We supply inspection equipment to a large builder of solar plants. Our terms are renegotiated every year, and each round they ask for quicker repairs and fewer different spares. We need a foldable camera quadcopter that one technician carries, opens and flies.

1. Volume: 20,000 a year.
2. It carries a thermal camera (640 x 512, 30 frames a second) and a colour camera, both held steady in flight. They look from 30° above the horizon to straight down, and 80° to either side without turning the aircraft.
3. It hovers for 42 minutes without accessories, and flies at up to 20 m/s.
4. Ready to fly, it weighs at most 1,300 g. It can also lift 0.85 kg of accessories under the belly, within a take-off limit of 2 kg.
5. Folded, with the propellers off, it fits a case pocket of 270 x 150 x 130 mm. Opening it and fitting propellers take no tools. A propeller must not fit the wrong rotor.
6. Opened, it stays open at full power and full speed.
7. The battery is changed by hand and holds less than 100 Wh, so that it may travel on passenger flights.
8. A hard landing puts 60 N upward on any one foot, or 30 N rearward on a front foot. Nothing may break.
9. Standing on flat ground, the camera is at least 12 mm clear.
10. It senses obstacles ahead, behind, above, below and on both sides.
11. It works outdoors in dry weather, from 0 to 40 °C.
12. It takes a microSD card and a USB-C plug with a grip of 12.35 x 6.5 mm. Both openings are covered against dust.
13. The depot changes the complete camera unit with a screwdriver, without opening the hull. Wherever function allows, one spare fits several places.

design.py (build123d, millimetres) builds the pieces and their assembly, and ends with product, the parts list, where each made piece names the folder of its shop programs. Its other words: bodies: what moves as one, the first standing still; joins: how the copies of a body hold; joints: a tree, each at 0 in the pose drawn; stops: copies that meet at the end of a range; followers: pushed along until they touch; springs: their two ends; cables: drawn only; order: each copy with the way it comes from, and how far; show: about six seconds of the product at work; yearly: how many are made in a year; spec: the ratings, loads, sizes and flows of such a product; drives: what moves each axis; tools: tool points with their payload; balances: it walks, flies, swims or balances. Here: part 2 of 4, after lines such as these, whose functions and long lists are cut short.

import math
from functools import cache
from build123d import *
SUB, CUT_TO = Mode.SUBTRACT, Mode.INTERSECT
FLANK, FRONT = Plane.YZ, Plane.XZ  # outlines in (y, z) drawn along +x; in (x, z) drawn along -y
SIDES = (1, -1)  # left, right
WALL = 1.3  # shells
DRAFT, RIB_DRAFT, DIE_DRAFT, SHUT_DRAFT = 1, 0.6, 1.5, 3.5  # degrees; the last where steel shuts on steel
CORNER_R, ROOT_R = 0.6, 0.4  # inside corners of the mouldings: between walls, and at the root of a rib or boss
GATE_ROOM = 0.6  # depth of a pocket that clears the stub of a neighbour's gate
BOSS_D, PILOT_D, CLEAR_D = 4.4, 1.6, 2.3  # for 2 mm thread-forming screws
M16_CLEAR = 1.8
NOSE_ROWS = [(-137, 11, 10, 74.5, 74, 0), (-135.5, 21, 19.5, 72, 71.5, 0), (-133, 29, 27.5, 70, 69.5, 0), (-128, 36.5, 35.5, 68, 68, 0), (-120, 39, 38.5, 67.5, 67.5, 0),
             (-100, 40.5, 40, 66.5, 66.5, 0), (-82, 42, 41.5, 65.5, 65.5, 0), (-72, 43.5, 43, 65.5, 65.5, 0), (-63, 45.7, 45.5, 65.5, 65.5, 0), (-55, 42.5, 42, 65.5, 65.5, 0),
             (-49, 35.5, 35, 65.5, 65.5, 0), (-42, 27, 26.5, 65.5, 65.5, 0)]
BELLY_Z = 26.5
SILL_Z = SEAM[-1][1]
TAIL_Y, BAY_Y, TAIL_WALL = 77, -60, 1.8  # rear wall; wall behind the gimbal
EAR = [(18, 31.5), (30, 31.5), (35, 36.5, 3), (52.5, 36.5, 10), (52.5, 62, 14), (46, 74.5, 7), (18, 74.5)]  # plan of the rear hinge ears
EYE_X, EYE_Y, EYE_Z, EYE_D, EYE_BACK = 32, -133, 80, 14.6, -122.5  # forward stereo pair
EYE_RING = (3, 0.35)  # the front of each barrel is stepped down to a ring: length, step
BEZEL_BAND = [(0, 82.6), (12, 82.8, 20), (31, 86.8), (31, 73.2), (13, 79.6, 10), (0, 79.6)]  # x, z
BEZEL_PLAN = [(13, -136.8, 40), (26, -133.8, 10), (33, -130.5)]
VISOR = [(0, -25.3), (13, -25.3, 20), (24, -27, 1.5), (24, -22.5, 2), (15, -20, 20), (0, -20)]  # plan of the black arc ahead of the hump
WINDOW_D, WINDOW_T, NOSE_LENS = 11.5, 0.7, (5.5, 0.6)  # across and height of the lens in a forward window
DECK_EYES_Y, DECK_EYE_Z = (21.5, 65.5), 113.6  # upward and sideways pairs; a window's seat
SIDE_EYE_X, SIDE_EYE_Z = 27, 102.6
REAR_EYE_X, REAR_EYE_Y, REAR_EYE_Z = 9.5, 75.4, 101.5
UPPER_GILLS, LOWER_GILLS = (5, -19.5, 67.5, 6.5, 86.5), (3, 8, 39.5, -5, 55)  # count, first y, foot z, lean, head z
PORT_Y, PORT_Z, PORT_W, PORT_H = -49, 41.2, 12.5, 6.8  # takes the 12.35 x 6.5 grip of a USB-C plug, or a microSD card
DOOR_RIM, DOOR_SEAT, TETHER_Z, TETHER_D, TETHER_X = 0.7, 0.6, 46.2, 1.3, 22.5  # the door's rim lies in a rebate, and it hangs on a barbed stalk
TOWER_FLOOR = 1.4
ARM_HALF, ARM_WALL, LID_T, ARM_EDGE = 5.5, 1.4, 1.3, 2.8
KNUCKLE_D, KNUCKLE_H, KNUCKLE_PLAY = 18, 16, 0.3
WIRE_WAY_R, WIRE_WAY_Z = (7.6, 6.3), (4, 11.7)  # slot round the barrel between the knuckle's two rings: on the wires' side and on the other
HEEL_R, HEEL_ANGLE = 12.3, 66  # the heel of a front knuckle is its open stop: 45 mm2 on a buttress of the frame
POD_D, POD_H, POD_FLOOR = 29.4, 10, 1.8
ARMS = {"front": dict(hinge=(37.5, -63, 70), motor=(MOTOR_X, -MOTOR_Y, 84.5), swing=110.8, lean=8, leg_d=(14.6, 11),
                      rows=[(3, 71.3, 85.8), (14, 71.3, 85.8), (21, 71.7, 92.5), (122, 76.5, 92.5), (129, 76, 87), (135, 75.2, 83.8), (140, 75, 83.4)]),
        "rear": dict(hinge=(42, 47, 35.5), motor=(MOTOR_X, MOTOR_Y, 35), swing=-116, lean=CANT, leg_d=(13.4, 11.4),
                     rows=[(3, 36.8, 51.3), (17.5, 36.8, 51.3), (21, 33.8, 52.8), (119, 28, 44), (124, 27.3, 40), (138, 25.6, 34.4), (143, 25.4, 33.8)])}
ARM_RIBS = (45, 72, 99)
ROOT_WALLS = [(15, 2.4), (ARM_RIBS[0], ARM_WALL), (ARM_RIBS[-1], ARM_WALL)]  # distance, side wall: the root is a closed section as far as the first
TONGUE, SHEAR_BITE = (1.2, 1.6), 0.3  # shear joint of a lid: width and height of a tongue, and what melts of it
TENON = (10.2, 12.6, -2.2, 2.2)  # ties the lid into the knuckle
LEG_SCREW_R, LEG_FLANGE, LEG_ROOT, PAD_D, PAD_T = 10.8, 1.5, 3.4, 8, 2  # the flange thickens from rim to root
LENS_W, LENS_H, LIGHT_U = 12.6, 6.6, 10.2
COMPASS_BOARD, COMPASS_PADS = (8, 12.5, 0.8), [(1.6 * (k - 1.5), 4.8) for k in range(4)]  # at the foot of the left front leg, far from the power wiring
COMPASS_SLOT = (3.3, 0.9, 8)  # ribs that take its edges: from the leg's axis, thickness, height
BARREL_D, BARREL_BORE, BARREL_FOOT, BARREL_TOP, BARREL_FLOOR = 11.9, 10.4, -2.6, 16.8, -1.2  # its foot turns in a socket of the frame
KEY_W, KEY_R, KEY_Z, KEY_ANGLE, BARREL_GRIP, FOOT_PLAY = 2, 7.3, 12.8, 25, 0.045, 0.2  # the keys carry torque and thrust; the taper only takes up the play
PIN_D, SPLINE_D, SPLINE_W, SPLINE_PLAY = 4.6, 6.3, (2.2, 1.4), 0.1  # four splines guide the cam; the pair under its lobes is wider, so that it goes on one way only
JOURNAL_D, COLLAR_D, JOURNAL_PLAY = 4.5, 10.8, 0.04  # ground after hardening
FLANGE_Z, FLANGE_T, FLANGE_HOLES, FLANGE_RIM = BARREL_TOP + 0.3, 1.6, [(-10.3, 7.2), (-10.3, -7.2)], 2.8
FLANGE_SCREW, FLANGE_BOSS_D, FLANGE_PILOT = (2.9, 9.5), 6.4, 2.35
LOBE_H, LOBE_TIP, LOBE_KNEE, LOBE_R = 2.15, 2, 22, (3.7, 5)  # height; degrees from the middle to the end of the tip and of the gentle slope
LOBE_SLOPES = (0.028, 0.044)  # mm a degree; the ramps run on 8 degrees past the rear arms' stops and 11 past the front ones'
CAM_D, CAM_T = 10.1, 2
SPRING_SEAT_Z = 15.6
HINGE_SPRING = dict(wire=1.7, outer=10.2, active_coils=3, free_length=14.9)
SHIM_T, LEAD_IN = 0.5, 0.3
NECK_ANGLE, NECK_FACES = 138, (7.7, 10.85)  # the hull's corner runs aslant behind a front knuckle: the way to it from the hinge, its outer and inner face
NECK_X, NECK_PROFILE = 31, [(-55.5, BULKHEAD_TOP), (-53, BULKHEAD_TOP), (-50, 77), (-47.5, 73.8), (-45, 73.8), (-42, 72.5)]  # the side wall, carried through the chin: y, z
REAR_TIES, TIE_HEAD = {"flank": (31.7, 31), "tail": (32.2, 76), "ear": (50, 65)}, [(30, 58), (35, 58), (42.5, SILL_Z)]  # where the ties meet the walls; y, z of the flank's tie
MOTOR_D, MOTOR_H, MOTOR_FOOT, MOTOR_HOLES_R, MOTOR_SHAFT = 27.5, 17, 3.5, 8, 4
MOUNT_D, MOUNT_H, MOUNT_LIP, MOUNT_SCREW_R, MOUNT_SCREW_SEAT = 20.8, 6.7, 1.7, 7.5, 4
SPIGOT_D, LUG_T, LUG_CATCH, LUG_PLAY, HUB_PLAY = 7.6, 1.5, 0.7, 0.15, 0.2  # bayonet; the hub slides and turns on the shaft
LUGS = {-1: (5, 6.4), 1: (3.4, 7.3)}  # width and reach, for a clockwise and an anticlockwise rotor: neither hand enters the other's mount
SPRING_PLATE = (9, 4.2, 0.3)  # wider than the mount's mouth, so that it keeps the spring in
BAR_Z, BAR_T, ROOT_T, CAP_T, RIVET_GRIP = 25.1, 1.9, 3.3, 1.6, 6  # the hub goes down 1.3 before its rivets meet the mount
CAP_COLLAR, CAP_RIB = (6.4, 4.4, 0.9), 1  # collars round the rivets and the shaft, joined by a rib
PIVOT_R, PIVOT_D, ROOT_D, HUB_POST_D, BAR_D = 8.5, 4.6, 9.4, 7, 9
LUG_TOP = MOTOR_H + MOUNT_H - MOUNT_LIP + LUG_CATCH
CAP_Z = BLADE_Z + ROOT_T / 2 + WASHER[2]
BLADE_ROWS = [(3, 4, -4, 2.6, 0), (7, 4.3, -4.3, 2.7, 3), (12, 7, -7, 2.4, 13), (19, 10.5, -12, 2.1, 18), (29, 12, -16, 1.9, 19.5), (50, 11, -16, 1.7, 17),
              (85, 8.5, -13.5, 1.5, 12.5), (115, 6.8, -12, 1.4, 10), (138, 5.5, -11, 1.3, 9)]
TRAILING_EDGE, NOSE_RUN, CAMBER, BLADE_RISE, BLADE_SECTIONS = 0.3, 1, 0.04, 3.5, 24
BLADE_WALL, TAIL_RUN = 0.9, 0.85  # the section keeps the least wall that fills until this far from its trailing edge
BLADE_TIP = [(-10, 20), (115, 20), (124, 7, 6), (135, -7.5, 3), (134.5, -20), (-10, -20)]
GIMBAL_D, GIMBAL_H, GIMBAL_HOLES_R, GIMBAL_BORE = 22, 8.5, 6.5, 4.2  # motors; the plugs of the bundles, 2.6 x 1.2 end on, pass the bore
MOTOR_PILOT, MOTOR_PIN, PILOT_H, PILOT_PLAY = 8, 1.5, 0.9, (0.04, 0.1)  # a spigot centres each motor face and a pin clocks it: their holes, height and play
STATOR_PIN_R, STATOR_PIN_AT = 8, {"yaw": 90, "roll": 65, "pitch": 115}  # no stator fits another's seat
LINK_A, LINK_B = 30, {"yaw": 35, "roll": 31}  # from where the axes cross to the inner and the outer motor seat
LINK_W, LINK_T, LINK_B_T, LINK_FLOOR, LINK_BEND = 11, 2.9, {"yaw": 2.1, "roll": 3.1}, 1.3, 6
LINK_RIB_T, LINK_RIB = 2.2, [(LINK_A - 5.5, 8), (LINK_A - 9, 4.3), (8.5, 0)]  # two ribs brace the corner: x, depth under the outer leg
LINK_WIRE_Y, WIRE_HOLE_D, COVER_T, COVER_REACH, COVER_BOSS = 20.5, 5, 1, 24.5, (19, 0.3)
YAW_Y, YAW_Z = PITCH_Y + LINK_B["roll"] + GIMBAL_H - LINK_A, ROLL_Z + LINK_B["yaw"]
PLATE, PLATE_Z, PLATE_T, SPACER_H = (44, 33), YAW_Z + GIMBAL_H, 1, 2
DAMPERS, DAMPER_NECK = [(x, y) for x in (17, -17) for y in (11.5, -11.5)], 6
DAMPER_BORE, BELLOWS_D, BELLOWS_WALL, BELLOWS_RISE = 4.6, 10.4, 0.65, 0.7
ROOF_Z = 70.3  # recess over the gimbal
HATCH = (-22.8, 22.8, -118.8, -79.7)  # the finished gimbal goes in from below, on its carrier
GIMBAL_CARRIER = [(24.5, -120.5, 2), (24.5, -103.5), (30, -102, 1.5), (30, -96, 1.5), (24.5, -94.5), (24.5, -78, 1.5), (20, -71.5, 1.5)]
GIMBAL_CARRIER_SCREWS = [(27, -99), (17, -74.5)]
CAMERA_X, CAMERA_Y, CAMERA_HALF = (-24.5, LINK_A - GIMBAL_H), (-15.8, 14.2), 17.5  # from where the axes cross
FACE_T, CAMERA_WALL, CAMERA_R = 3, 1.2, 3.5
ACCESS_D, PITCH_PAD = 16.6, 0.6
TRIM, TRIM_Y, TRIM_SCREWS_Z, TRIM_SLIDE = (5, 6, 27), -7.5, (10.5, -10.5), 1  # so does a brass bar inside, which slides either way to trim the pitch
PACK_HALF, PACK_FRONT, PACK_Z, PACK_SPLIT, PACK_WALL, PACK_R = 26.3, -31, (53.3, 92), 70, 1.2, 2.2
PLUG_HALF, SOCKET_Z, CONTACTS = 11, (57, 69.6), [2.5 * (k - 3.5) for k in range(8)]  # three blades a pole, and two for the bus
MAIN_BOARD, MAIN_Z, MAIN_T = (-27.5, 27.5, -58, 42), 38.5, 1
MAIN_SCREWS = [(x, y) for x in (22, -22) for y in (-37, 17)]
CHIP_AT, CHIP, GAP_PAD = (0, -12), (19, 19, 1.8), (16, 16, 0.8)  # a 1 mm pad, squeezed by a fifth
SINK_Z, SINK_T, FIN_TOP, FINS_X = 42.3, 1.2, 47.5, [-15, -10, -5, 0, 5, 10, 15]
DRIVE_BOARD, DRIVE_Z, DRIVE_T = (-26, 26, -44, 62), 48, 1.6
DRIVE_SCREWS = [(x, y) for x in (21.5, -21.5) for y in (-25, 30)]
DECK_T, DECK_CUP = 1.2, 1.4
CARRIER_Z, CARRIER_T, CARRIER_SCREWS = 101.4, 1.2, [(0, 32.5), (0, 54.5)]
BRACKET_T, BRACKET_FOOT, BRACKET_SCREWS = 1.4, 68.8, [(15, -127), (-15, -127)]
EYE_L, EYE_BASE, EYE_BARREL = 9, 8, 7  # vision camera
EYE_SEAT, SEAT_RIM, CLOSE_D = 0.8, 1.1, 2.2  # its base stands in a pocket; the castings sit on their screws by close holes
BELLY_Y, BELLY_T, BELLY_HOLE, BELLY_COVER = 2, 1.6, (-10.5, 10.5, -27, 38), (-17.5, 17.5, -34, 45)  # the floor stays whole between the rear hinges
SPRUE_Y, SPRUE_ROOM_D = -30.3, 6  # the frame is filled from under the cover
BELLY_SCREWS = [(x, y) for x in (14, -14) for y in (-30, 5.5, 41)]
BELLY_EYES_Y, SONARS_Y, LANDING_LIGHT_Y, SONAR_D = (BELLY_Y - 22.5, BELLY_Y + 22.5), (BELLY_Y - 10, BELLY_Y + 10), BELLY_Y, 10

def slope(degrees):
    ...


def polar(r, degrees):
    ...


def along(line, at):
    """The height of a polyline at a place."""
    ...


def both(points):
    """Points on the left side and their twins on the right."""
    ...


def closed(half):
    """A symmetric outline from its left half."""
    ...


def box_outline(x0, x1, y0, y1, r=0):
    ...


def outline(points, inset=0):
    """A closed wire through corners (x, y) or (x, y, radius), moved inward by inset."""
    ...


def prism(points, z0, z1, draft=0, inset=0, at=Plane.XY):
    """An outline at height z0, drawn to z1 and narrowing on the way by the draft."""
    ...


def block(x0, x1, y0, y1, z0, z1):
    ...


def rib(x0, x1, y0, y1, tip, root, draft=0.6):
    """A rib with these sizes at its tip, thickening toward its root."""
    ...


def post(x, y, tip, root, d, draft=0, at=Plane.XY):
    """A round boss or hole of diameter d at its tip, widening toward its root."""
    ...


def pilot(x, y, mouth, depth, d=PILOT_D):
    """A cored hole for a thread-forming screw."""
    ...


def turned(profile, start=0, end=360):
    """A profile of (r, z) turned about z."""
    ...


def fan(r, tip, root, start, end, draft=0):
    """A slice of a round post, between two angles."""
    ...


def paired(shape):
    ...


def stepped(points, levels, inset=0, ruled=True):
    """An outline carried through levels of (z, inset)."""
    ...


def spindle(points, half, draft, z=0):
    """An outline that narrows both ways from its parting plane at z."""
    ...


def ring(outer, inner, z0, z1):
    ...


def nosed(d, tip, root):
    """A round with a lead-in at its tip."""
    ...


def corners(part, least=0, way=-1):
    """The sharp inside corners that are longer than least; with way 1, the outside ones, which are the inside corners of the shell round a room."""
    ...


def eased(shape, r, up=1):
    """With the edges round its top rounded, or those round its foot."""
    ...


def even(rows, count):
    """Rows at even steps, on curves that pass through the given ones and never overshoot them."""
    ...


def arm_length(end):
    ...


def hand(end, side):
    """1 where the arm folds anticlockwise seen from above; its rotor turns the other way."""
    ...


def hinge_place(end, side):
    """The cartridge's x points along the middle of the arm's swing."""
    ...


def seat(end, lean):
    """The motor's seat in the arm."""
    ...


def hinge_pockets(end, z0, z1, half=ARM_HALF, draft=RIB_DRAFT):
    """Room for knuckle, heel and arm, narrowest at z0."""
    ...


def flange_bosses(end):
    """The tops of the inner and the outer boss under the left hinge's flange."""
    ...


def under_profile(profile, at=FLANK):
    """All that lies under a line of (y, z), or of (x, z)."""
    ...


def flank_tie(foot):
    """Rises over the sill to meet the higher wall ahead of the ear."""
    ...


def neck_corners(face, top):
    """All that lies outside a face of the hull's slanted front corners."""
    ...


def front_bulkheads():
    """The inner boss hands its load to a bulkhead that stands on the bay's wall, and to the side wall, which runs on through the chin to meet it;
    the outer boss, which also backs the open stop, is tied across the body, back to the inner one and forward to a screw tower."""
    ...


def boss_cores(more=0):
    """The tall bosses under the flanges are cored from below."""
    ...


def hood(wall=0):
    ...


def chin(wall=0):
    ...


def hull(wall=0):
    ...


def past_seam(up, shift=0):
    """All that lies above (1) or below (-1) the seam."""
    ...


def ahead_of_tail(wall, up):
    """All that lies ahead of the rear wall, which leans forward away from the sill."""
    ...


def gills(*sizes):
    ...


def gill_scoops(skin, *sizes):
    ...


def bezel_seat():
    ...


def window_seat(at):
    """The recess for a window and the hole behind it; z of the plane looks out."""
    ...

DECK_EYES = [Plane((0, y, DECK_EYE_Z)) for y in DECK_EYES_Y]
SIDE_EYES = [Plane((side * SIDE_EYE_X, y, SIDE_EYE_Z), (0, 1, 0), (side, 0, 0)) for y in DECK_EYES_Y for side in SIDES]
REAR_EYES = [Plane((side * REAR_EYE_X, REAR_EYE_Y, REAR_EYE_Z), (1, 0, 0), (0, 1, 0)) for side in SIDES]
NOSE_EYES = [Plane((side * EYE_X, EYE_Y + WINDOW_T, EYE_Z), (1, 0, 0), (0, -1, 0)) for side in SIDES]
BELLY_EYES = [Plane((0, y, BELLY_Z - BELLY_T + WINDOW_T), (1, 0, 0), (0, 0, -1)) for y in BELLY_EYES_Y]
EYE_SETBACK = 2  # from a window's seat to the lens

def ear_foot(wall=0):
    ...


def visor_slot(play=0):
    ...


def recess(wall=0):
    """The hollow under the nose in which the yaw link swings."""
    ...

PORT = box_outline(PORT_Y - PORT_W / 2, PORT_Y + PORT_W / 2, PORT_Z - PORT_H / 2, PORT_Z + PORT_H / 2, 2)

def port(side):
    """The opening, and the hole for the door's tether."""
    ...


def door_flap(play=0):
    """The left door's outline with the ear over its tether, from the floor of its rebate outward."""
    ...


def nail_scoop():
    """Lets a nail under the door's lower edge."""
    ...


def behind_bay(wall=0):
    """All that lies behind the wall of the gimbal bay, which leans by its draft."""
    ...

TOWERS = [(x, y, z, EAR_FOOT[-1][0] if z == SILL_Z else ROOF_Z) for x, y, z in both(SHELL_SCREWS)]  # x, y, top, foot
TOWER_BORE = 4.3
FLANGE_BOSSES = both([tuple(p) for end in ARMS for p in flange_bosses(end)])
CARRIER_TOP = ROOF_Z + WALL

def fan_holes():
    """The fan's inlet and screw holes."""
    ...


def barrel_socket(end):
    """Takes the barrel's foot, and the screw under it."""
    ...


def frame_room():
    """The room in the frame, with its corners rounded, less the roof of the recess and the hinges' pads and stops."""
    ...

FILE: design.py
@cache
def make_frame():
    with BuildPart() as frame:
        add(hull())
        add(ahead_of_tail(0, -1), mode=CUT_TO)
        add(behind_bay(), mode=CUT_TO)
        add(neck_corners(NECK_FACES[0], NOSE_ROWS[-1][4] + WALL), mode=SUB)
        add([chin(), *ear_foot()])
        add(past_seam(-1), mode=CUT_TO)
        fillet(corners(frame.part, 15).filter_by(lambda edge: abs(edge.center().X) > EAR[0][0]), CORNER_R)  # under the ears and the shoulders
        add(frame_room(), mode=SUB)
        add([front_bulkheads(), *paired(flank_tie(SILL_Z - 1) & under_profile(TIE_HEAD))])
        add(eased(recess().cut(behind_bay()), CORNER_R), mode=SUB)
        # Bosses and tabs that stand above the seam
        add(prism(closed(GIMBAL_CARRIER), CARRIER_TOP + WALL, ROOF_Z + 0.6, -DRAFT, inset=-WALL - 0.2))
        add([post(x, y, CARRIER_TOP + 6.5, CARRIER_TOP + 0.6, BOSS_D, RIB_DRAFT) for x, y in both(GIMBAL_CARRIER_SCREWS)])
        fillet(corners(frame.part, 25).filter_by_position(Axis.Z, ROOF_Z + 1, ROOF_Z + 3).filter_by_position(Axis.Y, EYE_Y, BAY_Y), CORNER_R)  # on the roof of the recess
        add([post(x, y, z, SILL_Z - 1, FLANGE_BOSS_D - 0.1) for x, y, z in FLANGE_BOSSES if y > 0])
        add([post(x, y, top, foot + 0.5, TOWER_BORE + 2.2, RIB_DRAFT) for x, y, top, foot in TOWERS])
        add([post(x, y, BELLY_Z + 6.5, BELLY_Z + 0.6, BOSS_D - 0.2, RIB_DRAFT) for x, y in BELLY_SCREWS])
        fillet(corners(frame.part, 13).filter_by(lambda edge: edge.is_closed and edge.center().Z < MAIN_Z), ROOT_R)  # the bosses on the floors
        upright = corners(frame.part, 12).filter_by(lambda edge: abs((edge % 0.5).Z) > 0.9)
        boss, neck = flange_bosses("front")[1].Y, NECK_PROFILE[0][0]  # ahead of the front hinges and behind them
        fillet([edge for edge in upright if abs(edge.center().Y - boss) < 5 or (abs(edge.center().Y - neck) < 2 and edge.length > 30)], ROOT_R)
        add(paired(rib(30.4, 31.9, -8.4, -7.6, 64, 60)))
        add([pocket for end in ARMS for pocket in hinge_pockets(end, -KNUCKLE_PLAY, KNUCKLE_H + 3)], mode=SUB)
        add([barrel_socket(end).moved(hinge_place(end, side)) for end in ARMS for side in SIDES], mode=SUB)
        add([bezel_seat(), *gills(*LOWER_GILLS), *fan_holes(), *port(1), *port(-1)], mode=SUB)
        add([post(x, y, EYE_Z - BRACKET_T / 2, BRACKET_FOOT, BOSS_D, RIB_DRAFT) for x, y in BRACKET_SCREWS])  # the stereo bracket's seats, behind the bezel
        add([*gill_scoops(hull, *LOWER_GILLS), *paired(door_flap(0.1))], mode=SUB)
        add(paired(nail_scoop()), mode=SUB)
        add([prism(box_outline(*BELLY_HOLE, 3), BELLY_Z - 1, BELLY_Z + 3), prism(box_outline(*HATCH, 2), ROOF_Z, CARRIER_TOP + 3)], mode=SUB)
        add(eased(prism(closed(GIMBAL_CARRIER), CARRIER_TOP, ROOF_Z - 0.5, -DRAFT, inset=-0.2), ROOT_R), mode=SUB)
        add([post(x, y, top - TOWER_FLOOR, foot - 1, TOWER_BORE, RIB_DRAFT) for x, y, top, foot in TOWERS], mode=SUB)
        add([post(x, y, top + 1, top - 3, CLEAR_D) for x, y, top, foot in TOWERS], mode=SUB)
        pilots = [(x, y, MAIN_Z, 6) for x, y in MAIN_SCREWS] + [(x, y, EYE_Z - BRACKET_T / 2, 8.5) for x, y in BRACKET_SCREWS]
        add([pilot(x, y, z, -depth) for x, y, z, depth in pilots], mode=SUB)
        add([pilot(*at, -FLANGE_SCREW[1], FLANGE_PILOT) for at in FLANGE_BOSSES] + boss_cores(), mode=SUB)
        add([pilot(x, y, BELLY_Z, 5.4) for x, y in BELLY_SCREWS] + [pilot(x, y, CARRIER_TOP, 5.4) for x, y in both(GIMBAL_CARRIER_SCREWS)], mode=SUB)
    return frame.part


def bezel_sheet(front, back):
    """A slab that follows the nose in plan, between two depths behind its face."""
    line = [*((-x, *rest) for x, *rest in reversed(BEZEL_PLAN)), *BEZEL_PLAN]
    return prism([(x, y + depth, *r) for depth, way in ((front, 1), (back, -1)) for x, y, *r in line[::way]], 60, 100)


def make_nose_bezel():
    with BuildPart() as bezel:
        add(prism(closed(BEZEL_BAND), -EYE_BACK, -EYE_Y + 10, at=FRONT))
        add(bezel_sheet(0, 1.8), mode=CUT_TO)
        for eye in NOSE_EYES:
            add(post(0, 0, WINDOW_T, eye.origin.Y - EYE_BACK + 0.1, EYE_D + 0.2, -RIB_DRAFT, eye))
            add([post(0, 0, -1.1, -12, EYE_D - 2.8, RIB_DRAFT, eye), window_seat(eye), post(0, 0, WINDOW_T - 0.1, 5, WINDOW_D + 0.8, 30, eye)], mode=SUB)
            step = post(0, 0, WINDOW_T - EYE_RING[0], 2, EYE_D + 0.3, at=eye).cut(post(0, 0, 2, WINDOW_T - EYE_RING[0], EYE_D - 2 * EYE_RING[1], RIB_DRAFT, eye))
            add(step.cut(bezel_sheet(0, 12)), mode=SUB)
    return bezel.part


def make_visor():
    with BuildPart() as flange:
        add(hood(WALL + 0.1))
        add(prism(closed(VISOR), 94, 118, inset=-1.4), mode=CUT_TO)
    with BuildPart() as visor:
        add(hood(0.3))
        add(visor_slot(0.1), mode=CUT_TO)
        add(flange.part)
        add(hood(WALL + 1.1), mode=SUB)
    return visor.part


def make_port_door():
    with BuildPart() as door:
        add(prism(PORT, 27.6, 35, inset=-0.15, at=FLANK))  # the plug is squeezed all round
        add(hull(WALL), mode=SUB)
        add(door_flap())
        add(post(PORT_Y, TETHER_Z, TETHER_X + 1, 32, TETHER_D, at=FLANK))  # the tether lets it out 4 mm, to swing aside
        add(post(PORT_Y, TETHER_Z, TETHER_X, TETHER_X + 2.2, TETHER_D - 0.3, 18, FLANK))
        add(hull(-0.2), mode=CUT_TO)
    return door.part


def make_belly_cover():
    with BuildPart() as cover:
        add(prism(box_outline(*BELLY_COVER, 4), BELLY_Z, BELLY_Z - BELLY_T))
        chamfer(cover.edges().group_by(Axis.Z)[0], 0.7)
        add([post(0, 0, -EYE_SETBACK - EYE_L + 3, -0.5, EYE_BARREL + 2.4, DRAFT, eye) for eye in BELLY_EYES])
        add([post(0, y, BELLY_Z + 3, BELLY_Z - 0.5, SONAR_D + 2.2) for y in SONARS_Y])
        add([post(0, 0, 0, 2, WINDOW_D + 0.2, at=eye) for eye in BELLY_EYES], mode=SUB)
        add([post(0, 0, 0.5, -12, EYE_BARREL + 0.1, 0.5, eye) for eye in BELLY_EYES], mode=SUB)
        add([post(0, y, BELLY_Z - 3, BELLY_Z + 4, SONAR_D + 0.1) for y in SONARS_Y], mode=SUB)
        add(post(0, LANDING_LIGHT_Y, BELLY_Z - 3, BELLY_Z + 1, 5.1), mode=SUB)
        add(post(0, SPRUE_Y, BELLY_Z - GATE_ROOM, BELLY_Z + 1, SPRUE_ROOM_D, DRAFT), mode=SUB)
        add([post(x, y, BELLY_Z - 3, BELLY_Z + 1, CLEAR_D) for x, y in BELLY_SCREWS], mode=SUB)
    return cover.part


DECK_FOOT = DRIVE_Z + DRIVE_T


def make_battery_deck():
    top = SILL_Z + DECK_T
    with BuildPart() as deck:
        add(prism(closed([(28.2, PACK_FRONT - 1.8, 1), (28.2, 36, 1), (25, 39, 1), (25, TAIL_Y - 0.3, 1)]), SILL_Z, top))
        add(paired(rib(PACK_HALF + 0.35, PACK_HALF + 1.35, -27, 34, top + 7, top - 0.5)))  # rails
        add(paired(rib(13, 24, PACK_FRONT - 1.2, PACK_FRONT - 0.1, top + 8, top - 0.5)))  # front stops
        add([post(x, y, DECK_FOOT, SILL_Z + 0.5, 6.6) for x, y in DRIVE_SCREWS])
        fillet(corners(deck.part), ROOT_R)
        add([post(x, y, DECK_FOOT + DECK_CUP, top + 1, 4.6) for x, y in DRIVE_SCREWS], mode=SUB)
        fillet(corners(deck.part, 5), 0.3)  # clear of the screws' heads
        add([post(x, y, DECK_FOOT - 1, top, CLEAR_D) for x, y in DRIVE_SCREWS], mode=SUB)
        for y0, y1 in ((-19, 2), (6, 25), (35, 56), (60, 72)):  # air windows between the runners
            add(paired(prism(box_outline(2, 16, y0, y1, 2.5), SILL_Z - 1, top + 1)), mode=SUB)
        add(block(-PLUG_HALF - 1, PLUG_HALF + 1, PACK_FRONT - 3, PACK_FRONT + 0.5, SILL_Z - 1, top + 1), mode=SUB)
    return deck.part


def make_heat_plate():
    top, board = SINK_Z + SINK_T, MAIN_Z + MAIN_T
    with BuildPart() as plate:
        add(prism(box_outline(-25.5, 25.5, -41, 34, 3), SINK_Z, top))
        add([rib(x - 0.55, x + 0.55, PACK_FRONT + 1, 32, FIN_TOP, top - 0.3, 3) for x in FINS_X])
        add([post(x, y, DRIVE_Z, top - 0.3, 4.8, 3) for x, y in DRIVE_SCREWS])
        deck = plate.faces().filter_by(Plane.XY).filter_by_position(Axis.Z, top - 0.1, top + 0.1)[0]
        fillet([edge for root in deck.inner_wires() for edge in root.edges()], 0.6)
        add([post(x, y, board, SINK_Z + 0.3, 5, 3) for x, y in MAIN_SCREWS])
        add(rib(CHIP_AT[0] - 8, CHIP_AT[0] + 8, CHIP_AT[1] - 8, CHIP_AT[1] + 8, board + CHIP[2] + GAP_PAD[2], SINK_Z + 0.3, 5))  # pedestal on the processor
        add([post(x, y, board - 1, top + 1, CLEAR_D) for x, y in MAIN_SCREWS], mode=SUB)
        add([post(x, y, SINK_Z - 1, DRIVE_Z + 1, 2) for x, y in DRIVE_SCREWS], mode=SUB)  # M2
    return plate.part


EYE_REACH = EYE_SETBACK + EYE_L  # from a window's seat to the back of its camera


def eye_pocket(eye, reach=2):
    """The seat of a camera's base: a flat floor, and four walls that place and clock it."""
    return prism(centred((EYE_BASE + 0.1, EYE_BASE + 0.1), 0.9), -EYE_REACH, -EYE_REACH + reach, -DIE_DRAFT, at=eye)


def eye_pad(eye, back=1.3):
    """Stands upright behind a camera that looks sideways, forward or back."""
    half, way = EYE_BASE / 2 + SEAT_RIM, math.degrees(math.atan2(eye.z_dir.Y, eye.z_dir.X))
    return spindle(box_outline(-EYE_REACH - back, -EYE_REACH + EYE_SEAT, -half - 0.1, half + 0.1), half, DIE_DRAFT).moved(Pos(eye.origin) * Rot(0, 0, way))


def make_vision_carrier():
    x, y0, y1 = SIDE_EYE_X - EYE_REACH, DECK_EYES_Y[0] - 5.5, DECK_EYES_Y[1] + 5.5
    rear, top = REAR_EYE_Y - EYE_REACH, CARRIER_Z + CARRIER_T
    with BuildPart() as carrier:
        add(prism(closed([(x - 0.3, y0, 1), (x - 0.3, y0 + 11, 1), (5, y0 + 15, 3), (5, y1 - 15, 3), (x - 0.3, y1 - 11, 1), (x - 0.3, rear - 0.3), (5.2, rear - 0.3), (5.2, y1, 1)]), CARRIER_Z, top))
        add([prism(centred((EYE_BASE + 2 * SEAT_RIM,) * 2, 1.5), top + EYE_SEAT, top - 0.3, -DIE_DRAFT).moved(Pos(0, y)) for y in DECK_EYES_Y])
        for eye in SIDE_EYES + REAR_EYES:
            add(eye_pad(eye))
        add([eye_pocket(eye, 8) for eye in DECK_EYES + SIDE_EYES + REAR_EYES], mode=SUB)
        add([post(x, y, CARRIER_Z - 1, CARRIER_Z + 3, CLOSE_D) for x, y in CARRIER_SCREWS], mode=SUB)
    return carrier.part


def make_stereo_bracket():
    y = EYE_Y + WINDOW_T + EYE_REACH
    with BuildPart() as bracket:
        add(spindle(box_outline(-EYE_X, EYE_X, y, y + 1.8), 3.5, DIE_DRAFT, EYE_Z))
        add([eye_pad(eye, 1.8) for eye in NOSE_EYES])
        add(prism(closed([(23, y + 0.8), (19, -130, 2.5), (11, -130, 2.5), (8, y - 3, 2)][::-1]), EYE_Z - BRACKET_T / 2, EYE_Z + BRACKET_T / 2))
        add([eye_pocket(eye) for eye in NOSE_EYES], mode=SUB)
        add([post(x, y, EYE_Z - 2, EYE_Z + 2, CLOSE_D) for x, y in BRACKET_SCREWS], mode=SUB)
    return bracket.part


# ======== Arms, along +x from the hinge, at their true height
def pod_foot(end):
    return ARMS[end]["motor"][2] - POD_H


def lengthwise(sections):
    """Outlines (across, z), each at its distance from the hinge."""
    return Solid.make_loft([FLANK * outline(points).moved(Pos(0, 0, u)) for u, points in sections], ruled=True)


def channel_rows(end):
    """The rows of the beam from where its channel starts, with one more where the side walls stop thinning."""
    rows = ARMS[end]["rows"]
    more = [(u, *(along([(row[0], row[k]) for row in rows], u) for k in (1, 2))) for u, _ in ROOT_WALLS[:2]]
    return sorted(more + [row for row in rows if row[0] > ROOT_WALLS[0][0]])


def beam(end, wall=0):
    """The arm's beam; with a wall, the channel in it, which is open below."""
    rows, sections = channel_rows(end) if wall else ARMS[end]["rows"], []
    if wall:
        rows[-1] = (rows[-1][0] + 1, *rows[-1][1:])
    for k, (u, foot, top) in enumerate(rows):
        steep = max(abs(b[2] - a[2]) / (b[0] - a[0]) for a, b in zip(rows[max(k - 1, 0):], rows[max(k - 1, 0) + 1:k + 2]))
        z0, z1, half = foot - 3 * bool(wall), top - wall * math.hypot(1, steep), ARM_HALF - along(ROOT_WALLS, u) * wall / ARM_WALL
        sections.append((u, closed([(half + (foot - z0) * slope(DRAFT), z0), (half - (z1 - foot) * slope(DRAFT), z1, ARM_EDGE - wall)])))
    return lengthwise(sections)


def mortise(end, play=0):
    """Takes the lid's tenon, whose flanks melt into it."""
    foot = ARMS[end]["rows"][0][1]
    return prism(box_outline(*TENON, 0.5), foot + TONGUE[1] + 0.1 + play, foot - 1, -DRAFT, SHEAR_BITE - play)


def under_seat(end, lean, depth):
    return block(-25, 25, -25, 25, -30, -depth).moved(seat(end, lean))


MOTOR_SCREWS = [polar(MOTOR_HOLES_R, 45 + 90 * k) for k in range(4)]
MOTOR_WIRES = (-10.6, 3.2, 6.4)  # place and size of the slot for the leads


def barrel_body(play=0):
    """The outside of the hinge barrel; its two keys lie toward the beam, so that it enters one way only."""
    key = prism(box_outline(4, KEY_R + play, -KEY_W / 2 - play, KEY_W / 2 + play, 0.5), KEY_Z, KNUCKLE_H + 2 * bool(play), -0.5)
    return post(0, 0, BARREL_FOOT, BARREL_TOP + 2 * bool(play), BARREL_D + 2 * play, 0.5).fuse(*(key.rotate(Axis.Z, way * KEY_ANGLE) for way in SIDES))


def lens_notch(end, play=0):
    half, foot = LENS_W / 2 - play, pod_foot(end)
    return prism(closed([(half + 0.2, foot - (not play)), (half - 0.1, foot + LENS_H - play, 2)]), arm_length(end) + 11.4, arm_length(end) + 17, at=FLANK)


def lens_gate_room(end):
    """Over the lens, behind the pod's face."""
    top = pod_foot(end) + LENS_H
    return rib(arm_length(end) + 11.4, arm_length(end) + POD_D / 2 - 0.6, -1.2, 1.2, top + GATE_ROOM, top - 1)


def wire_way(end, turn, reach=12):
    """The slot round the barrel, with its mouth toward the body and its door to the channel."""
    (wide, narrow), (z0, z1), flare = WIRE_WAY_R, (ARMS[end]["hinge"][2] + z for z in WIRE_WAY_Z), (reach + 8) * slope(DRAFT)
    bend, door = (wide + narrow) / 2 - 0.3, ROOT_WALLS[0][0] + 1
    plans = [[(-reach, -wide - flare), (wide, -wide + 0.1, bend), (wide, narrow - 0.1, bend), (-reach, narrow + flare)],
             [(-reach, -11), (-1.5, -11 + flare), (-1.5, -3), (-reach, -3)], [(0, -3.2), (door, -2.6), (door, 2.6), (0, 3.2)]]
    with BuildPart() as way:
        for plan in plans:
            add(prism([(u, turn * v, *r) for u, v, *r in plan], z0 - 1, z1 + 1))
        ends = (-reach - 1, door + 1)
        add(prism([*((u, z0 + u * slope(RIB_DRAFT)) for u in ends), *((u, z1 - u * slope(RIB_DRAFT)) for u in ends[::-1])], -20, 20, at=FRONT), mode=CUT_TO)
    return way.part


def lower_ring_bore(end):
    """The plain seat of the barrel in the lower ring."""
    z = ARMS[end]["hinge"][2]
    return post(0, 0, z + WIRE_WAY_Z[0] + 0.5, z - 1, BARREL_D - 2 * BARREL_GRIP + 2 * (WIRE_WAY_Z[0] - BARREL_FOOT) * slope(0.5))


def arm(end, lean):
    length, z, foot = arm_length(end), ARMS[end]["hinge"][2], pod_foot(end)
    with BuildPart() as pod:
        add(post(length, 0, foot + POD_H + 2, foot, POD_D - 0.4, DRAFT))
        add(under_seat(end, lean, 0), mode=CUT_TO)
    with BuildPart() as channel:
        add(beam(end, ARM_WALL))
        for u in ARM_RIBS:
            add(rib(u - 0.6, u + 0.6, -7, 7, along([r[:2] for r in ARMS[end]["rows"]], u) + 8, z + 30), mode=SUB)
            fillet(corners(channel.part, 2, 1).filter_by_position(Axis.X, u - 1, u + 1), ROOT_R)
    with BuildPart() as room:
        add(post(length, 0, foot + POD_H + 2, foot - 1, POD_D - 0.4 - 2 * ARM_WALL, DRAFT))
        add(under_seat(end, lean, POD_FLOOR), mode=CUT_TO)
        fillet(room.faces().sort_by(Axis.Z)[-1].edges(), ARM_WALL / 2)
        add(channel.part)
        add([post(length, side * LEG_SCREW_R, foot - 2, foot + POD_H, BOSS_D + 0.4, RIB_DRAFT) for side in SIDES], mode=SUB)
        add([rib(length + LIGHT_U - 1.25, length + LIGHT_U - 0.05, side * 3.6, side * 5, foot + 1, foot + POD_H) for side in SIDES], mode=SUB)
    with BuildPart() as part:
        add(post(0, 0, z + KNUCKLE_H, z, KNUCKLE_D - 0.4, 0.7))
        chamfer(part.edges().group_by(Axis.Z)[-1], 0.5)
        add([beam(end), pod.part])
        if end == "front":
            add(fan(HEEL_R - 0.2, z + KNUCKLE_H - 0.6, z, -HEEL_ANGLE, -24, 0.7).cut(block(0, 20, -ARM_HALF - 0.1, 0, z - 1, z + LID_T)))  # clear of the lid
        add(room.part, mode=SUB)
        add(barrel_body(-BARREL_GRIP).moved(Pos(0, 0, z)), mode=SUB)
        add(lower_ring_bore(end), mode=SUB)
        add(post(0, 0, z + KNUCKLE_H - 0.4, z + KNUCKLE_H + 0.1, BARREL_D + 0.2, 45), mode=SUB)  # lead-in
        add([wire_way(end, lean), mortise(end)], mode=SUB)
        add([lens_notch(end), lens_gate_room(end)], mode=SUB)
        holes = [(seat(end, lean) * Pos(x, y, -POD_FLOOR / 2)).position for x, y in MOTOR_SCREWS]
        add([post(p.X, p.Y, p.Z - 2, p.Z + 2, 2.9) for p in holes] + [post(length, 0, foot + 5, foot + POD_H + 2, 6)], mode=SUB)
        u, a, b = MOTOR_WIRES
        add(prism(box_outline(length + u - a / 2, length + u + a / 2, -b / 2, b / 2, 1), foot + 5, foot + POD_H + 2), mode=SUB)
        add([pilot(length, side * LEG_SCREW_R, foot, 5.4) for side in SIDES], mode=SUB)
    return part.part


@cache
def make_front_arm_left():
    return arm("front", hand("front", 1))


def make_front_arm_right():
    return mirror(make_front_arm_left(), Plane.XZ)


@cache
def make_rear_arm_left():
    return arm("rear", hand("rear", 1))


def make_rear_arm_right():
    return mirror(make_rear_arm_left(), Plane.XZ)

def arm_lid(end):
    rows, z = ARMS[end]["rows"], ARMS[end]["hinge"][2]
    with BuildPart() as lid:
        add(lengthwise([(u, closed([(ARM_HALF - 0.9, foot - LID_T), (ARM_HALF, foot - 0.5), (ARM_HALF, foot)])) for u, foot, _ in rows]))
        run = [(u + 0.4 * (not k), foot, ARM_HALF - along(ROOT_WALLS, u) + SHEAR_BITE) for k, (u, foot, _) in enumerate(channel_rows(end))]
        width, height = TONGUE
        tongue = [(-width, -0.4), (0, -0.4), (0, height - 0.5), (-SHEAR_BITE - 0.06, height), (-width, height)]  # from its outer face
        add([lengthwise([(u, [(side * (face + v), foot + dz) for v, dz in tongue]) for u, foot, face in run]) for side in SIDES])
        add(stepped(box_outline(*TENON, 0.5), [(rows[0][1] + dz, -v) for v, dz in tongue[1:4]]))
        add([post(0, 0, z - 5, z + 5, KNUCKLE_D + 0.2), post(arm_length(end), 0, pod_foot(end) - 5, pod_foot(end) + 8, POD_D + 0.3)], mode=SUB)
    return lid.part


def make_front_arm_lid():
    return arm_lid("front")


def make_rear_arm_lid():
    return arm_lid("rear")


def leg_frame(end):
    """The pod's rim, seen from a leg that stands along its own z with the foot below the origin."""
    return Rot(0, -ARMS[end]["lean"], 0) * Rot(0, 0, 90 * (end == "rear"))


def leg_length(end):
    return (pod_foot(end) - PAD_T / 2 - PAD_D / 2 * slope(ARMS[end]["lean"])) / math.cos(math.radians(ARMS[end]["lean"]))


def leg_floor(end):
    return PAD_T / 2 + 1.4 - leg_length(end)


def leg(end):
    (upper, lower), length, rim = ARMS[end]["leg_d"], leg_length(end), leg_frame(end)
    taper = math.degrees(math.atan((upper - lower) / 2 / length))
    with BuildPart() as part:
        add(post(0, 0, -length, 2, lower, taper))
        fillet(part.edges().group_by(Axis.Z)[0], 0.9)
        add(turned([(0, -LEG_ROOT), (upper / 2 + 0.7, -LEG_ROOT), (POD_D / 2 - 0.7, -LEG_FLANGE), (POD_D / 2, -0.8), (POD_D / 2, 0), (0, 0)]).moved(rim))
        add(block(-20, 20, -20, 20, 0, 9).moved(rim), mode=SUB)
        add(post(0, 0, leg_floor(end), 3, lower - 2.7, taper), mode=SUB)  # hollow for antenna and compass
        if end == "front":
            (near, thick, high), gap = COMPASS_SLOT, COMPASS_BOARD[2] / 2 + 0.15
            add([rib(a * gap, a * (gap + thick), b * near, b * (lower / 2 - 0.9), leg_floor(end) + high, leg_floor(end) - 0.2) for a in SIDES for b in SIDES])
        add(post(0, 0, -length + PAD_T / 2, -length - 1, PAD_D + 0.2), mode=SUB)
        holes = [(rim * Pos(0, side * LEG_SCREW_R, -LEG_FLANGE / 2)).position for side in SIDES]
        add([post(p.X, p.Y, p.Z - 3, p.Z + 3, CLEAR_D + 0.2) for p in holes], mode=SUB)
        add([post(p.X, p.Y, p.Z - 6, p.Z + 1, 4.8).cut(block(-20, 20, -20, 20, -LEG_FLANGE, 9).moved(rim)) for p in holes], mode=SUB)  # seats of the heads
    return part.part


def make_front_leg():
    return leg("front")


def make_rear_foot():
    return leg("rear")


def make_light_lens():
    with BuildPart() as lens:
        add(lens_notch("front", 0.05).moved(Pos(-arm_length("front"), 0, -pod_foot("front"))))
        add(ring(POD_D + 0.4, POD_D - 2.4, -1, LENS_H + 1), mode=CUT_TO)
    return lens.part


# ======== Hinge cartridge
def lobe_fall(angle, knee=LOBE_KNEE):
    return LOBE_SLOPES[0] * min(angle, knee) + LOBE_SLOPES[1] * max(angle - knee, 0)


def lobes(foot, up, radii=LOBE_R):
    """Two face-cam lobes along x."""
    def section(angle):
        height = LOBE_H - lobe_fall(abs(angle))
        return Plane((0, 0, 0), (*polar(1, angle), 0), (*polar(1, angle - 90), 0)) * outline(box_outline(*radii, foot - 0.3 * up, foot + up * height))
    ramp = (LOBE_H - lobe_fall(LOBE_KNEE) + 0.05) / LOBE_SLOPES[1]
    angles = [LOBE_TIP + (LOBE_KNEE - LOBE_TIP) * k / 3 for k in range(3)] + [LOBE_KNEE + ramp * k / 6 for k in range(7)]
    lobe = Solid.make_loft([section(angle) for angle in (*(-a for a in reversed(angles)), *angles)], ruled=True)
    return [lobe, lobe.rotate(Axis.Z, 180)]


def cam_lift(offset):
    """How far the cam stands off the barrel's floor when their lobes are so many degrees apart."""
    return max(2 * LOBE_H - lobe_fall(max(abs(offset), 2 * LOBE_TIP), 2 * LOBE_KNEE), LOBE_H - lobe_fall(LOBE_TIP))


def splined(play, tip, root):
    """The pin with its four splines."""
    draft, (wide, narrow) = 0.5 * (not play), (width / 2 + play for width in SPLINE_W)
    with BuildPart() as pin:
        add([rib(-PIN_D, PIN_D, -wide, wide, tip, root, draft), rib(-narrow, narrow, -PIN_D, PIN_D, tip, root, draft)])
        add(post(0, 0, tip, root, SPLINE_D + 2 * play, draft), mode=CUT_TO)
        if not play:
            add(post(0, 0, tip, root, PIN_D + 0.2, 45), mode=CUT_TO)  # lead-in
        add(post(0, 0, tip, root, PIN_D + 2 * play, draft))
    return pin.part


def barrel_blank():
    """As sintered, with stock in both bearings."""
    with BuildPart() as barrel:
        add(barrel_body())
        chamfer(barrel.edges().group_by(Axis.Z)[0], 0.4)
        add(post(0, 0, BARREL_FLOOR, BARREL_TOP + 1, BARREL_BORE, 0.5), mode=SUB)
        add(lobes(BARREL_FLOOR, 1, (LOBE_R[0] - 0.1, BARREL_BORE / 2 + 0.3)))
        add(post(0, 0, BARREL_FOOT - 1, BARREL_FLOOR + 1, JOURNAL_D - 0.14), mode=SUB)
        add([post(0, 0, mouth - LEAD_IN - 0.1, mouth + 0.1, d - 0.2, 45) for mouth, d in ((BARREL_FLOOR, JOURNAL_D), (BARREL_TOP, COLLAR_D))], mode=SUB)  # lead-ins
    return barrel.part


COLLAR_SEAT_Z, JOURNAL_TOP = SPRING_SEAT_Z - 0.4, BARREL_FLOOR + 0.3


def make_hinge_barrel():
    with BuildPart() as barrel:
        add(barrel_blank())
        add([post(0, 0, BARREL_FOOT - 1, BARREL_FLOOR + 1, JOURNAL_D), post(0, 0, COLLAR_SEAT_Z, BARREL_TOP + 1, COLLAR_D)], mode=SUB)
    return barrel.part


def make_hinge_cam():
    with BuildPart() as cam:
        add(post(0, 0, 0, CAM_T, CAM_D))
        add(lobes(0, -1))
        add(splined(SPLINE_PLAY, -3, CAM_T + 1), mode=SUB)
        add(post(0, 0, CAM_T - LEAD_IN - 0.1, CAM_T + 0.1, PIN_D + 2 * SPLINE_PLAY - 0.2, 45), mode=SUB)  # lead-in
    return cam.part


def make_hinge_shaft():
    top = FLANGE_Z + FLANGE_T
    with BuildPart() as shaft:
        with BuildSketch(Plane.XY.offset(FLANGE_Z)):
            Circle(COLLAR_D / 2 + 0.2)
            with Locations(FLANGE_HOLES):
                Circle(FLANGE_RIM)
            Polygon(*((x - FLANGE_RIM + 0.2, y) for x, y in FLANGE_HOLES), (FLANGE_HOLES[1][0] + 1, FLANGE_HOLES[1][1] - FLANGE_RIM + 0.4), (1.5, -COLLAR_D / 2 + 0.2),
                    (1.5, COLLAR_D / 2 - 0.2), (FLANGE_HOLES[0][0] + 1, FLANGE_HOLES[0][1] + FLANGE_RIM - 0.4), align=None)
        extrude(amount=FLANGE_T)
        add(nosed(COLLAR_D - JOURNAL_PLAY, SPRING_SEAT_Z, FLANGE_Z + 0.1))
        add(splined(0, JOURNAL_TOP, SPRING_SEAT_Z + 0.1))
        add(nosed(JOURNAL_D - JOURNAL_PLAY, BARREL_FOOT, JOURNAL_TOP + 0.1))
        add(post(0, 0, SPRING_SEAT_Z + 1.4, top + 1, 6.5, 2), mode=SUB)  # cored
        add([post(x, y, FLANGE_Z - 1, top + 1, FLANGE_SCREW[0] + 0.2) for x, y in FLANGE_HOLES], mode=SUB)
        add(post(0, 0, BARREL_FOOT - 1, BARREL_FOOT + 7, 2.5), mode=SUB)  # M2.5
    return shaft.part


def coil(spring):
    with BuildPart() as part:
        add(ring(spring["outer"], spring["outer"] - 2 * spring["wire"], 0, spring["fitted_length"]))
    return part.part


def hinge_spring(end):
    """Front and rear are one spring, listed twice because the rear cam rests lower on its ramp"""
    return dict(HINGE_SPRING, fitted_length=round(SPRING_SEAT_Z - BARREL_FLOOR - cam_lift(ARMS[end]["swing"] / 2) - CAM_T, 2))


def make_front_hinge_spring():
    return coil(hinge_spring("front"))


def make_rear_hinge_spring():
    return coil(hinge_spring("rear"))


# ======== Propeller, from the motor's seat
def mount_screws(spin):
    return [polar(MOUNT_SCREW_R, 45 * spin + turn) for turn in (180, 0)]


CAP_HOLES = mount_screws(-1) + mount_screws(1)


def lug_room(spin, z0, z1, turn=0):
    """Room for the two lugs: along x at their way in, a quarter turn on in their seats."""
    width, reach = LUGS[spin]
    return prism(centred((2 * reach + 0.5, width + 2 * LUG_PLAY), 0.4), z0, z1).rotate(Axis.Z, turn)


def prop_mount(spin):
    """The lugs turn against the rotor's spin until they meet a wall that is flush with their seats, so that the drive tightens them."""
    (width, reach), top, lip = LUGS[spin], MOTOR_H + MOUNT_H, MOTOR_H + MOUNT_H - MOUNT_LIP
    with BuildPart() as mount:
        add(post(0, 0, top, MOTOR_H, MOUNT_D - 0.6, 2.5))
        chamfer(mount.edges().group_by(Axis.Z)[-1], 0.6)
        add([fan(math.hypot(reach, width / 2) + 0.4, lip, MOTOR_H - 1, start, start - 90 * spin, DRAFT) for start in (0, 180)], mode=SUB)
        add(post(0, 0, lip, MOTOR_H - 1, SPRING_PLATE[0] + 0.3, DRAFT), mode=SUB)
        add(post(0, 0, lip - 1, top + 1, SPIGOT_D + 0.2), mode=SUB)
        add(lug_room(spin, MOTOR_H - 1, top + 1), mode=SUB)
        add(lug_room(spin, MOTOR_H - 1, LUG_TOP, 90), mode=SUB)
        add(post(0, 0, top - 0.3, top + 0.1, SPIGOT_D + 0.2, 45), mode=SUB)  # lead-in
        add([post(x, y, MOTOR_H + MOUNT_SCREW_SEAT, top + 1, 3.4) for x, y in mount_screws(spin)], mode=SUB)
        add([post(x, y, MOTOR_H - 1, top, M16_CLEAR) for x, y in mount_screws(spin)], mode=SUB)
    return mount.part


def make_prop_mount():
    return prop_mount(-1)


def make_prop_mount_anticlockwise():
    return prop_mount(1)


def bar(z0, z1):
    with BuildPart() as part:
        with BuildSketch(Plane.XY.offset(z0)):
            SlotCenterToCenter(2 * PIVOT_R, ROOT_D - 1.6)
            Circle(BAR_D / 2)
        extrude(amount=z1 - z0)
    return part.part


def prop_hub(spin):
    width, reach = LUGS[spin]
    with BuildPart() as hub:
        add(bar(BAR_Z, BAR_Z + BAR_T))
        add(post(0, 0, LUG_TOP - LUG_T, BAR_Z + 0.2, SPIGOT_D))
        add(prism(centred((width, 3 * reach)), LUG_TOP - LUG_T, LUG_TOP) & post(0, 0, MOTOR_H, BAR_Z, 2 * reach))  # the ends are round about the shaft
        add(post(0, 0, CAP_Z, BAR_Z + 1, HUB_POST_D - 0.1, 0.7))
        add([post(side * PIVOT_R, 0, CAP_Z, BAR_Z + 1, PIVOT_D - 0.1, 0.7) for side in SIDES])
        add(post(0, 0, LUG_TOP - LUG_T + 0.3, LUG_TOP - LUG_T - 0.1, MOTOR_SHAFT + HUB_PLAY, 45), mode=SUB)  # lead-in
        add(post(0, 0, MOTOR_H, CAP_Z + 1, MOTOR_SHAFT + HUB_PLAY), mode=SUB)
        add([post(side * PIVOT_R, 0, BAR_Z - 1, CAP_Z + CAP_T - RIVET_GRIP, 3.7) for side in SIDES], mode=SUB)
        add([post(side * PIVOT_R, 0, BAR_Z, CAP_Z + 1, 2.1) for side in SIDES], mode=SUB)
    return hub.part


def make_prop_hub():
    return prop_hub(-1)


def make_prop_hub_anticlockwise():
    return prop_hub(1)


def make_prop_cap():
    with BuildPart() as cap:
        add(bar(CAP_Z, CAP_Z + CAP_T))
        chamfer(cap.edges().group_by(Axis.Z)[-1], 0.5)
        (outer, inner, high), top, places = CAP_COLLAR, CAP_Z + CAP_T, (-PIVOT_R, 0, PIVOT_R)
        add([*(post(x, 0, top + high, top - 0.2, outer, DRAFT) for x in places), rib(-PIVOT_R, PIVOT_R, -CAP_RIB / 2, CAP_RIB / 2, top + high - 0.2, top - 0.2)])
        add([post(side * PIVOT_R, 0, top, top + high + 1, inner, DRAFT) for side in SIDES], mode=SUB)
        add([post(side * PIVOT_R, 0, CAP_Z - 1, CAP_Z + 3, 2.1) for side in SIDES] + [post(0, 0, CAP_Z - 1, top + high + 1, MOTOR_SHAFT + 2 * HUB_PLAY)], mode=SUB)
    return cap.part


def mean_line(row, stations, shift=lambda f: 0):
    """Points from a section's leading to its trailing edge."""
    s, lead, trail, _, angle = row
    rise = BLADE_RISE * (s / BLADE_ROWS[-1][0]) ** 2
    return [Vector(s, y := lead + (trail - lead) * f, rise + y * slope(angle) + CAMBER * angle / 20 * (lead - trail) * 4 * f * (1 - f) + shift(f)) for f in stations]


def blade_section(row):
    """A NACA four-digit thickness laid over a round nose, and a tail that closes to the trailing edge."""
    chord = row[1] - row[2]
    tail = 1 - TAIL_RUN / chord
    stations = (0, *(part * NOSE_RUN / chord for part in (0.1, 0.4, 1)), 0.2, 0.35, 0.6, tail)

    def thickness(f):
        g, nose = f / tail, math.sqrt(1 - max(1 - f * chord / NOSE_RUN, 0) ** 2)
        return TRAILING_EDGE if f > tail else BLADE_WALL * nose + (row[3] - BLADE_WALL) * (2.969 * g ** 0.5 - 1.26 * g - 3.516 * g ** 2 + 2.843 * g ** 3 - 1.036 * g ** 4)
    (*upper, top), (*lower, bottom) = (mean_line(row, (*stations, 1), lambda f: way * thickness(f) / 2) for way in SIDES)
    steps = [math.sqrt(f) for f in stations[1:]]
    body = Edge.make_spline(upper[:0:-1] + lower, parameters=[*(-s for s in steps[::-1]), 0, *steps])
    return Wire([body, *Wire.make_polygon([lower[-1], bottom, top, upper[-1]], close=False).edges()])


def make_blade_ccw():
    """Along +x from its pivot, leading edge toward +y."""
    sections = [blade_section(row) for row in even(BLADE_ROWS, BLADE_SECTIONS)]
    with BuildPart() as blade:
        add(Solid.make_loft(sections))
        add(prism(BLADE_TIP, -10, 10), mode=CUT_TO)
        with BuildSketch(Plane.XY.offset(-ROOT_T / 2)):
            Circle(ROOT_D / 2)
            add(Face(outline([(0, -ROOT_D / 2), (5.5, -ROOT_D / 2, 1), (5.5, ROOT_D / 2, 1), (0, ROOT_D / 2)])))
        extrude(amount=ROOT_T)
        add(post(0, 0, -3, 3, PIVOT_D + 0.1), mode=SUB)
    return blade.part


def make_blade_cw():
    return mirror(make_blade_ccw(), Plane.XZ)


# ======== Gimbal. Links and camera are built round the point where their two axes cross
GIMBAL_SCREWS = [polar(GIMBAL_HOLES_R, 120 * k - 90) for k in range(3)]
ROTOR_PIN, CARRIES = polar(GIMBAL_HOLES_R, 90), {"yaw": "roll", "roll": "pitch"}  # each link carries the next axis' stator


def stator_pin_hole(axis):
    """In the stator's seat, which faces it."""
    return polar(STATOR_PIN_R, 180 - STATOR_PIN_AT[axis])


def link_face(axis, x):
    """The drafted inner face of a link's outer leg."""
    return LINK_B[axis] - LINK_B_T[axis] - x * slope(DIE_DRAFT)


def link_inside(axis):
    return [(-12, link_face(axis, -12)), (LINK_A, link_face(axis, LINK_A), LINK_BEND - LINK_T)]


def keyhole(inset, reach):
    """The outline (y, z) of a link's leg: a disc and a strip."""
    with BuildSketch() as sketch:
        Circle(GIMBAL_D / 2 - inset)
        Polygon((0, -LINK_W / 2 - 2 + inset), (reach, -LINK_W / 2 + inset), (reach, LINK_W / 2 - inset), (0, LINK_W / 2 + 2 - inset), align=None)
    return sketch.sketch.face()


def link_ribs(axis):
    inner = link_face(axis, 0)
    with BuildPart() as ribs:
        add([prism(box_outline(0, LINK_B[axis], side * (LINK_W / 2 - LINK_RIB_T), side * (LINK_W / 2 - 0.05)), LINK_A + 0.2, 0, DRAFT, at=FLANK) for side in SIDES])
        add(prism([(LINK_A + 0.2, GIMBAL_D / 2 + 0.5), *((x, inner - depth) for x, depth in LINK_RIB), (LINK_A - 3, inner + 0.3), (LINK_A + 0.2, inner - 2)], -8, 8), mode=CUT_TO)
    return ribs.part


def link_casting(axis):
    out, reach = LINK_A + LINK_T, LINK_B[axis]
    with BuildPart() as side_view:
        extrude(FLANK * keyhole(0, reach + 1).moved(Pos(0, 0, LINK_A - 12)), 20, dir=(1, 0, 0))
        add(post(0, 0, -reach + 12, -reach - 1, GIMBAL_D, at=FRONT))
        add(prism([(0, -LINK_W / 2 - 2), (LINK_A - 11, -LINK_W / 2), (LINK_A - 11, LINK_W / 2), (0, LINK_W / 2 + 2)], -reach + 8, -reach - 1, at=FRONT))
    with BuildPart() as link:
        add(prism([(LINK_A, -12), (out, -12), (out, reach, LINK_BEND), (-12, reach), *link_inside(axis)], -12, 12))
        add(side_view.part, mode=CUT_TO)
        add(link_ribs(axis))
        extrude(FLANK * keyhole(1.6, LINK_WIRE_Y + 3.2).moved(Pos(0, 0, LINK_A + LINK_FLOOR)), 3, dir=(1, 0, 0), mode=SUB)  # screws and cable lie here
        add([*(post(y, 0, LINK_A - 1, out, WIRE_HOLE_D, at=FLANK) for y in (0, LINK_WIRE_Y)), post(0, 0, -reach + 5, -reach - 1, WIRE_HOLE_D, at=FRONT)], mode=SUB)
    return link.part


def seat_holes(pin):
    """Place and size of the holes in the seat of a motor's face."""
    return [(0, 0, MOTOR_PILOT), (*pin, MOTOR_PIN), *((*at, M16_CLEAR) for at in GIMBAL_SCREWS)]


def gimbal_link(axis):
    with BuildPart() as link:
        add(link_casting(axis))
        add([post(y, z, LINK_A - 1, LINK_A + LINK_T, d, at=FLANK) for y, z, d in seat_holes(stator_pin_hole(CARRIES[axis]))], mode=SUB)
        add([post(x, z, -LINK_B[axis] + 5, -LINK_B[axis] - 1, d, at=FRONT) for x, z, d in seat_holes(ROTOR_PIN)], mode=SUB)
    return link.part


def make_yaw_link():
    return gimbal_link("yaw")


def make_roll_link():
    return gimbal_link("roll")


def make_link_cover():
    with BuildPart() as cover:
        extrude(FLANK * keyhole(0.1, COVER_REACH).moved(Pos(0, 0, LINK_A + LINK_T)), COVER_T, dir=(1, 0, 0))
        chamfer(cover.edges().group_by(Axis.X)[-1], 0.45)
        face, (d, high) = LINK_A + LINK_T + COVER_T, COVER_BOSS
        add(post(0, 0, face + high, face - 0.05, d, 45, FLANK))
    return cover.part


PLATE_HOLES = [*seat_holes(stator_pin_hole("yaw")), *((*at, DAMPER_NECK) for at in DAMPERS)]


def make_gimbal_plate():
    with BuildPart() as plate:
        with BuildSketch():
            RectangleRounded(*PLATE, 4.5)
            for x, y, d in PLATE_HOLES:
                with Locations((x, y)):
                    Circle(d / 2, mode=SUB)
        extrude(amount=PLATE_T)
    return plate.part


def make_gimbal_carrier():
    with BuildPart() as carrier:
        add(prism(closed(GIMBAL_CARRIER), ROOF_Z, CARRIER_TOP))
        chamfer(carrier.edges().group_by(Axis.Z)[-1], ROOT_R)
        add([post(0, YAW_Y, ROOF_Z - 1, ROOF_Z + 3, GIMBAL_D + 4), *(post(x, YAW_Y + y, ROOF_Z - 1, ROOF_Z + 3, DAMPER_NECK) for x, y in DAMPERS)], mode=SUB)
        add([post(x, y, ROOF_Z - 1, ROOF_Z + 3, CLEAR_D) for x, y in both(GIMBAL_CARRIER_SCREWS)], mode=SUB)
    return carrier.part


def bellows(wall):
    """The corners (r, z) of a damper's bulge, from below; with a wall, of the room in it."""
    low, high, hip, rim = WALL, PLATE_Z - ROOF_Z, DAMPER_NECK / 2 + 0.6, BELLOWS_D / 2
    rise, bend = BELLOWS_RISE / (rim - hip), (high - low) / 2 - BELLOWS_RISE - 0.15
    lift = wall * math.hypot(1, rise) + rise * (rim - wall - hip)
    return [(hip, low + wall * math.hypot(1, rise)), (rim - wall, low + lift, bend - wall), (rim - wall, high - lift, bend - wall), (hip, high - wall * math.hypot(1, rise))]


def make_damper():  # a bellows of 30 Shore A, 0.6 N/mm: the gimbal floats at 21 Hz, a third of the rotors' 62 turns a second in hover
    neck, bore, top, inside = DAMPER_NECK / 2, DAMPER_BORE / 2, PLATE_Z - ROOF_Z + PLATE_T, bellows(BELLOWS_WALL)[::-1]
    with BuildPart() as damper:
        add(turned([(bore, -1.2), (neck + 0.3, -1.2), (neck + 1, -0.4), (neck + 1, 0), (neck, 0), (neck, WALL), *bellows(0),
                    (neck, top - PLATE_T), (neck, top), (neck + 1, top), (neck + 1, top + 0.4), (neck + 0.3, top + 1.2), (bore, top + 1.2),
                    (bore, inside[0][1]), *inside, (bore, inside[-1][1])]))
    return damper.part


def camera_section(y, inset, lean):
    """Across the camera; the flanks stay square to the pitch axis, and lean inside only."""
    taper = (y - CAMERA_Y[0] - FACE_T) * slope(lean)
    side = inset + taper * bool(inset)
    return FRONT * outline(box_outline(CAMERA_X[0] + side, CAMERA_X[1] - side, inset + taper - CAMERA_HALF, CAMERA_HALF - inset - taper, CAMERA_R - inset)).moved(Pos(0, 0, -y))


CAMERA_MOUTH, CAMERA_BACK = CAMERA_Y[0] + FACE_T, CAMERA_Y[1] - CAMERA_WALL - 0.2


def camera_wall(y):
    """The thickness of a flank of the camera housing."""
    return CAMERA_WALL + (y - CAMERA_MOUTH) * slope(DIE_DRAFT)


def camera_room(wall, back):
    return Solid.make_loft([camera_section(y, wall, DIE_DRAFT) for y in (CAMERA_MOUTH - 1, back)], ruled=True)


def free_flank_holes():
    """The way to the pitch motor's screws, and the slots of the trim weight's."""
    slots = [box_outline(TRIM_Y - TRIM_SLIDE - M16_CLEAR / 2, TRIM_Y + TRIM_SLIDE + M16_CLEAR / 2, z - M16_CLEAR / 2, z + M16_CLEAR / 2, 0.85) for z in TRIM_SCREWS_Z]
    return [post(0, 0, CAMERA_X[0] - 1, CAMERA_X[0] + 4, ACCESS_D, at=FLANK), *(prism(slot, CAMERA_X[0] - 1, CAMERA_X[0] + 4, at=FLANK) for slot in slots)]
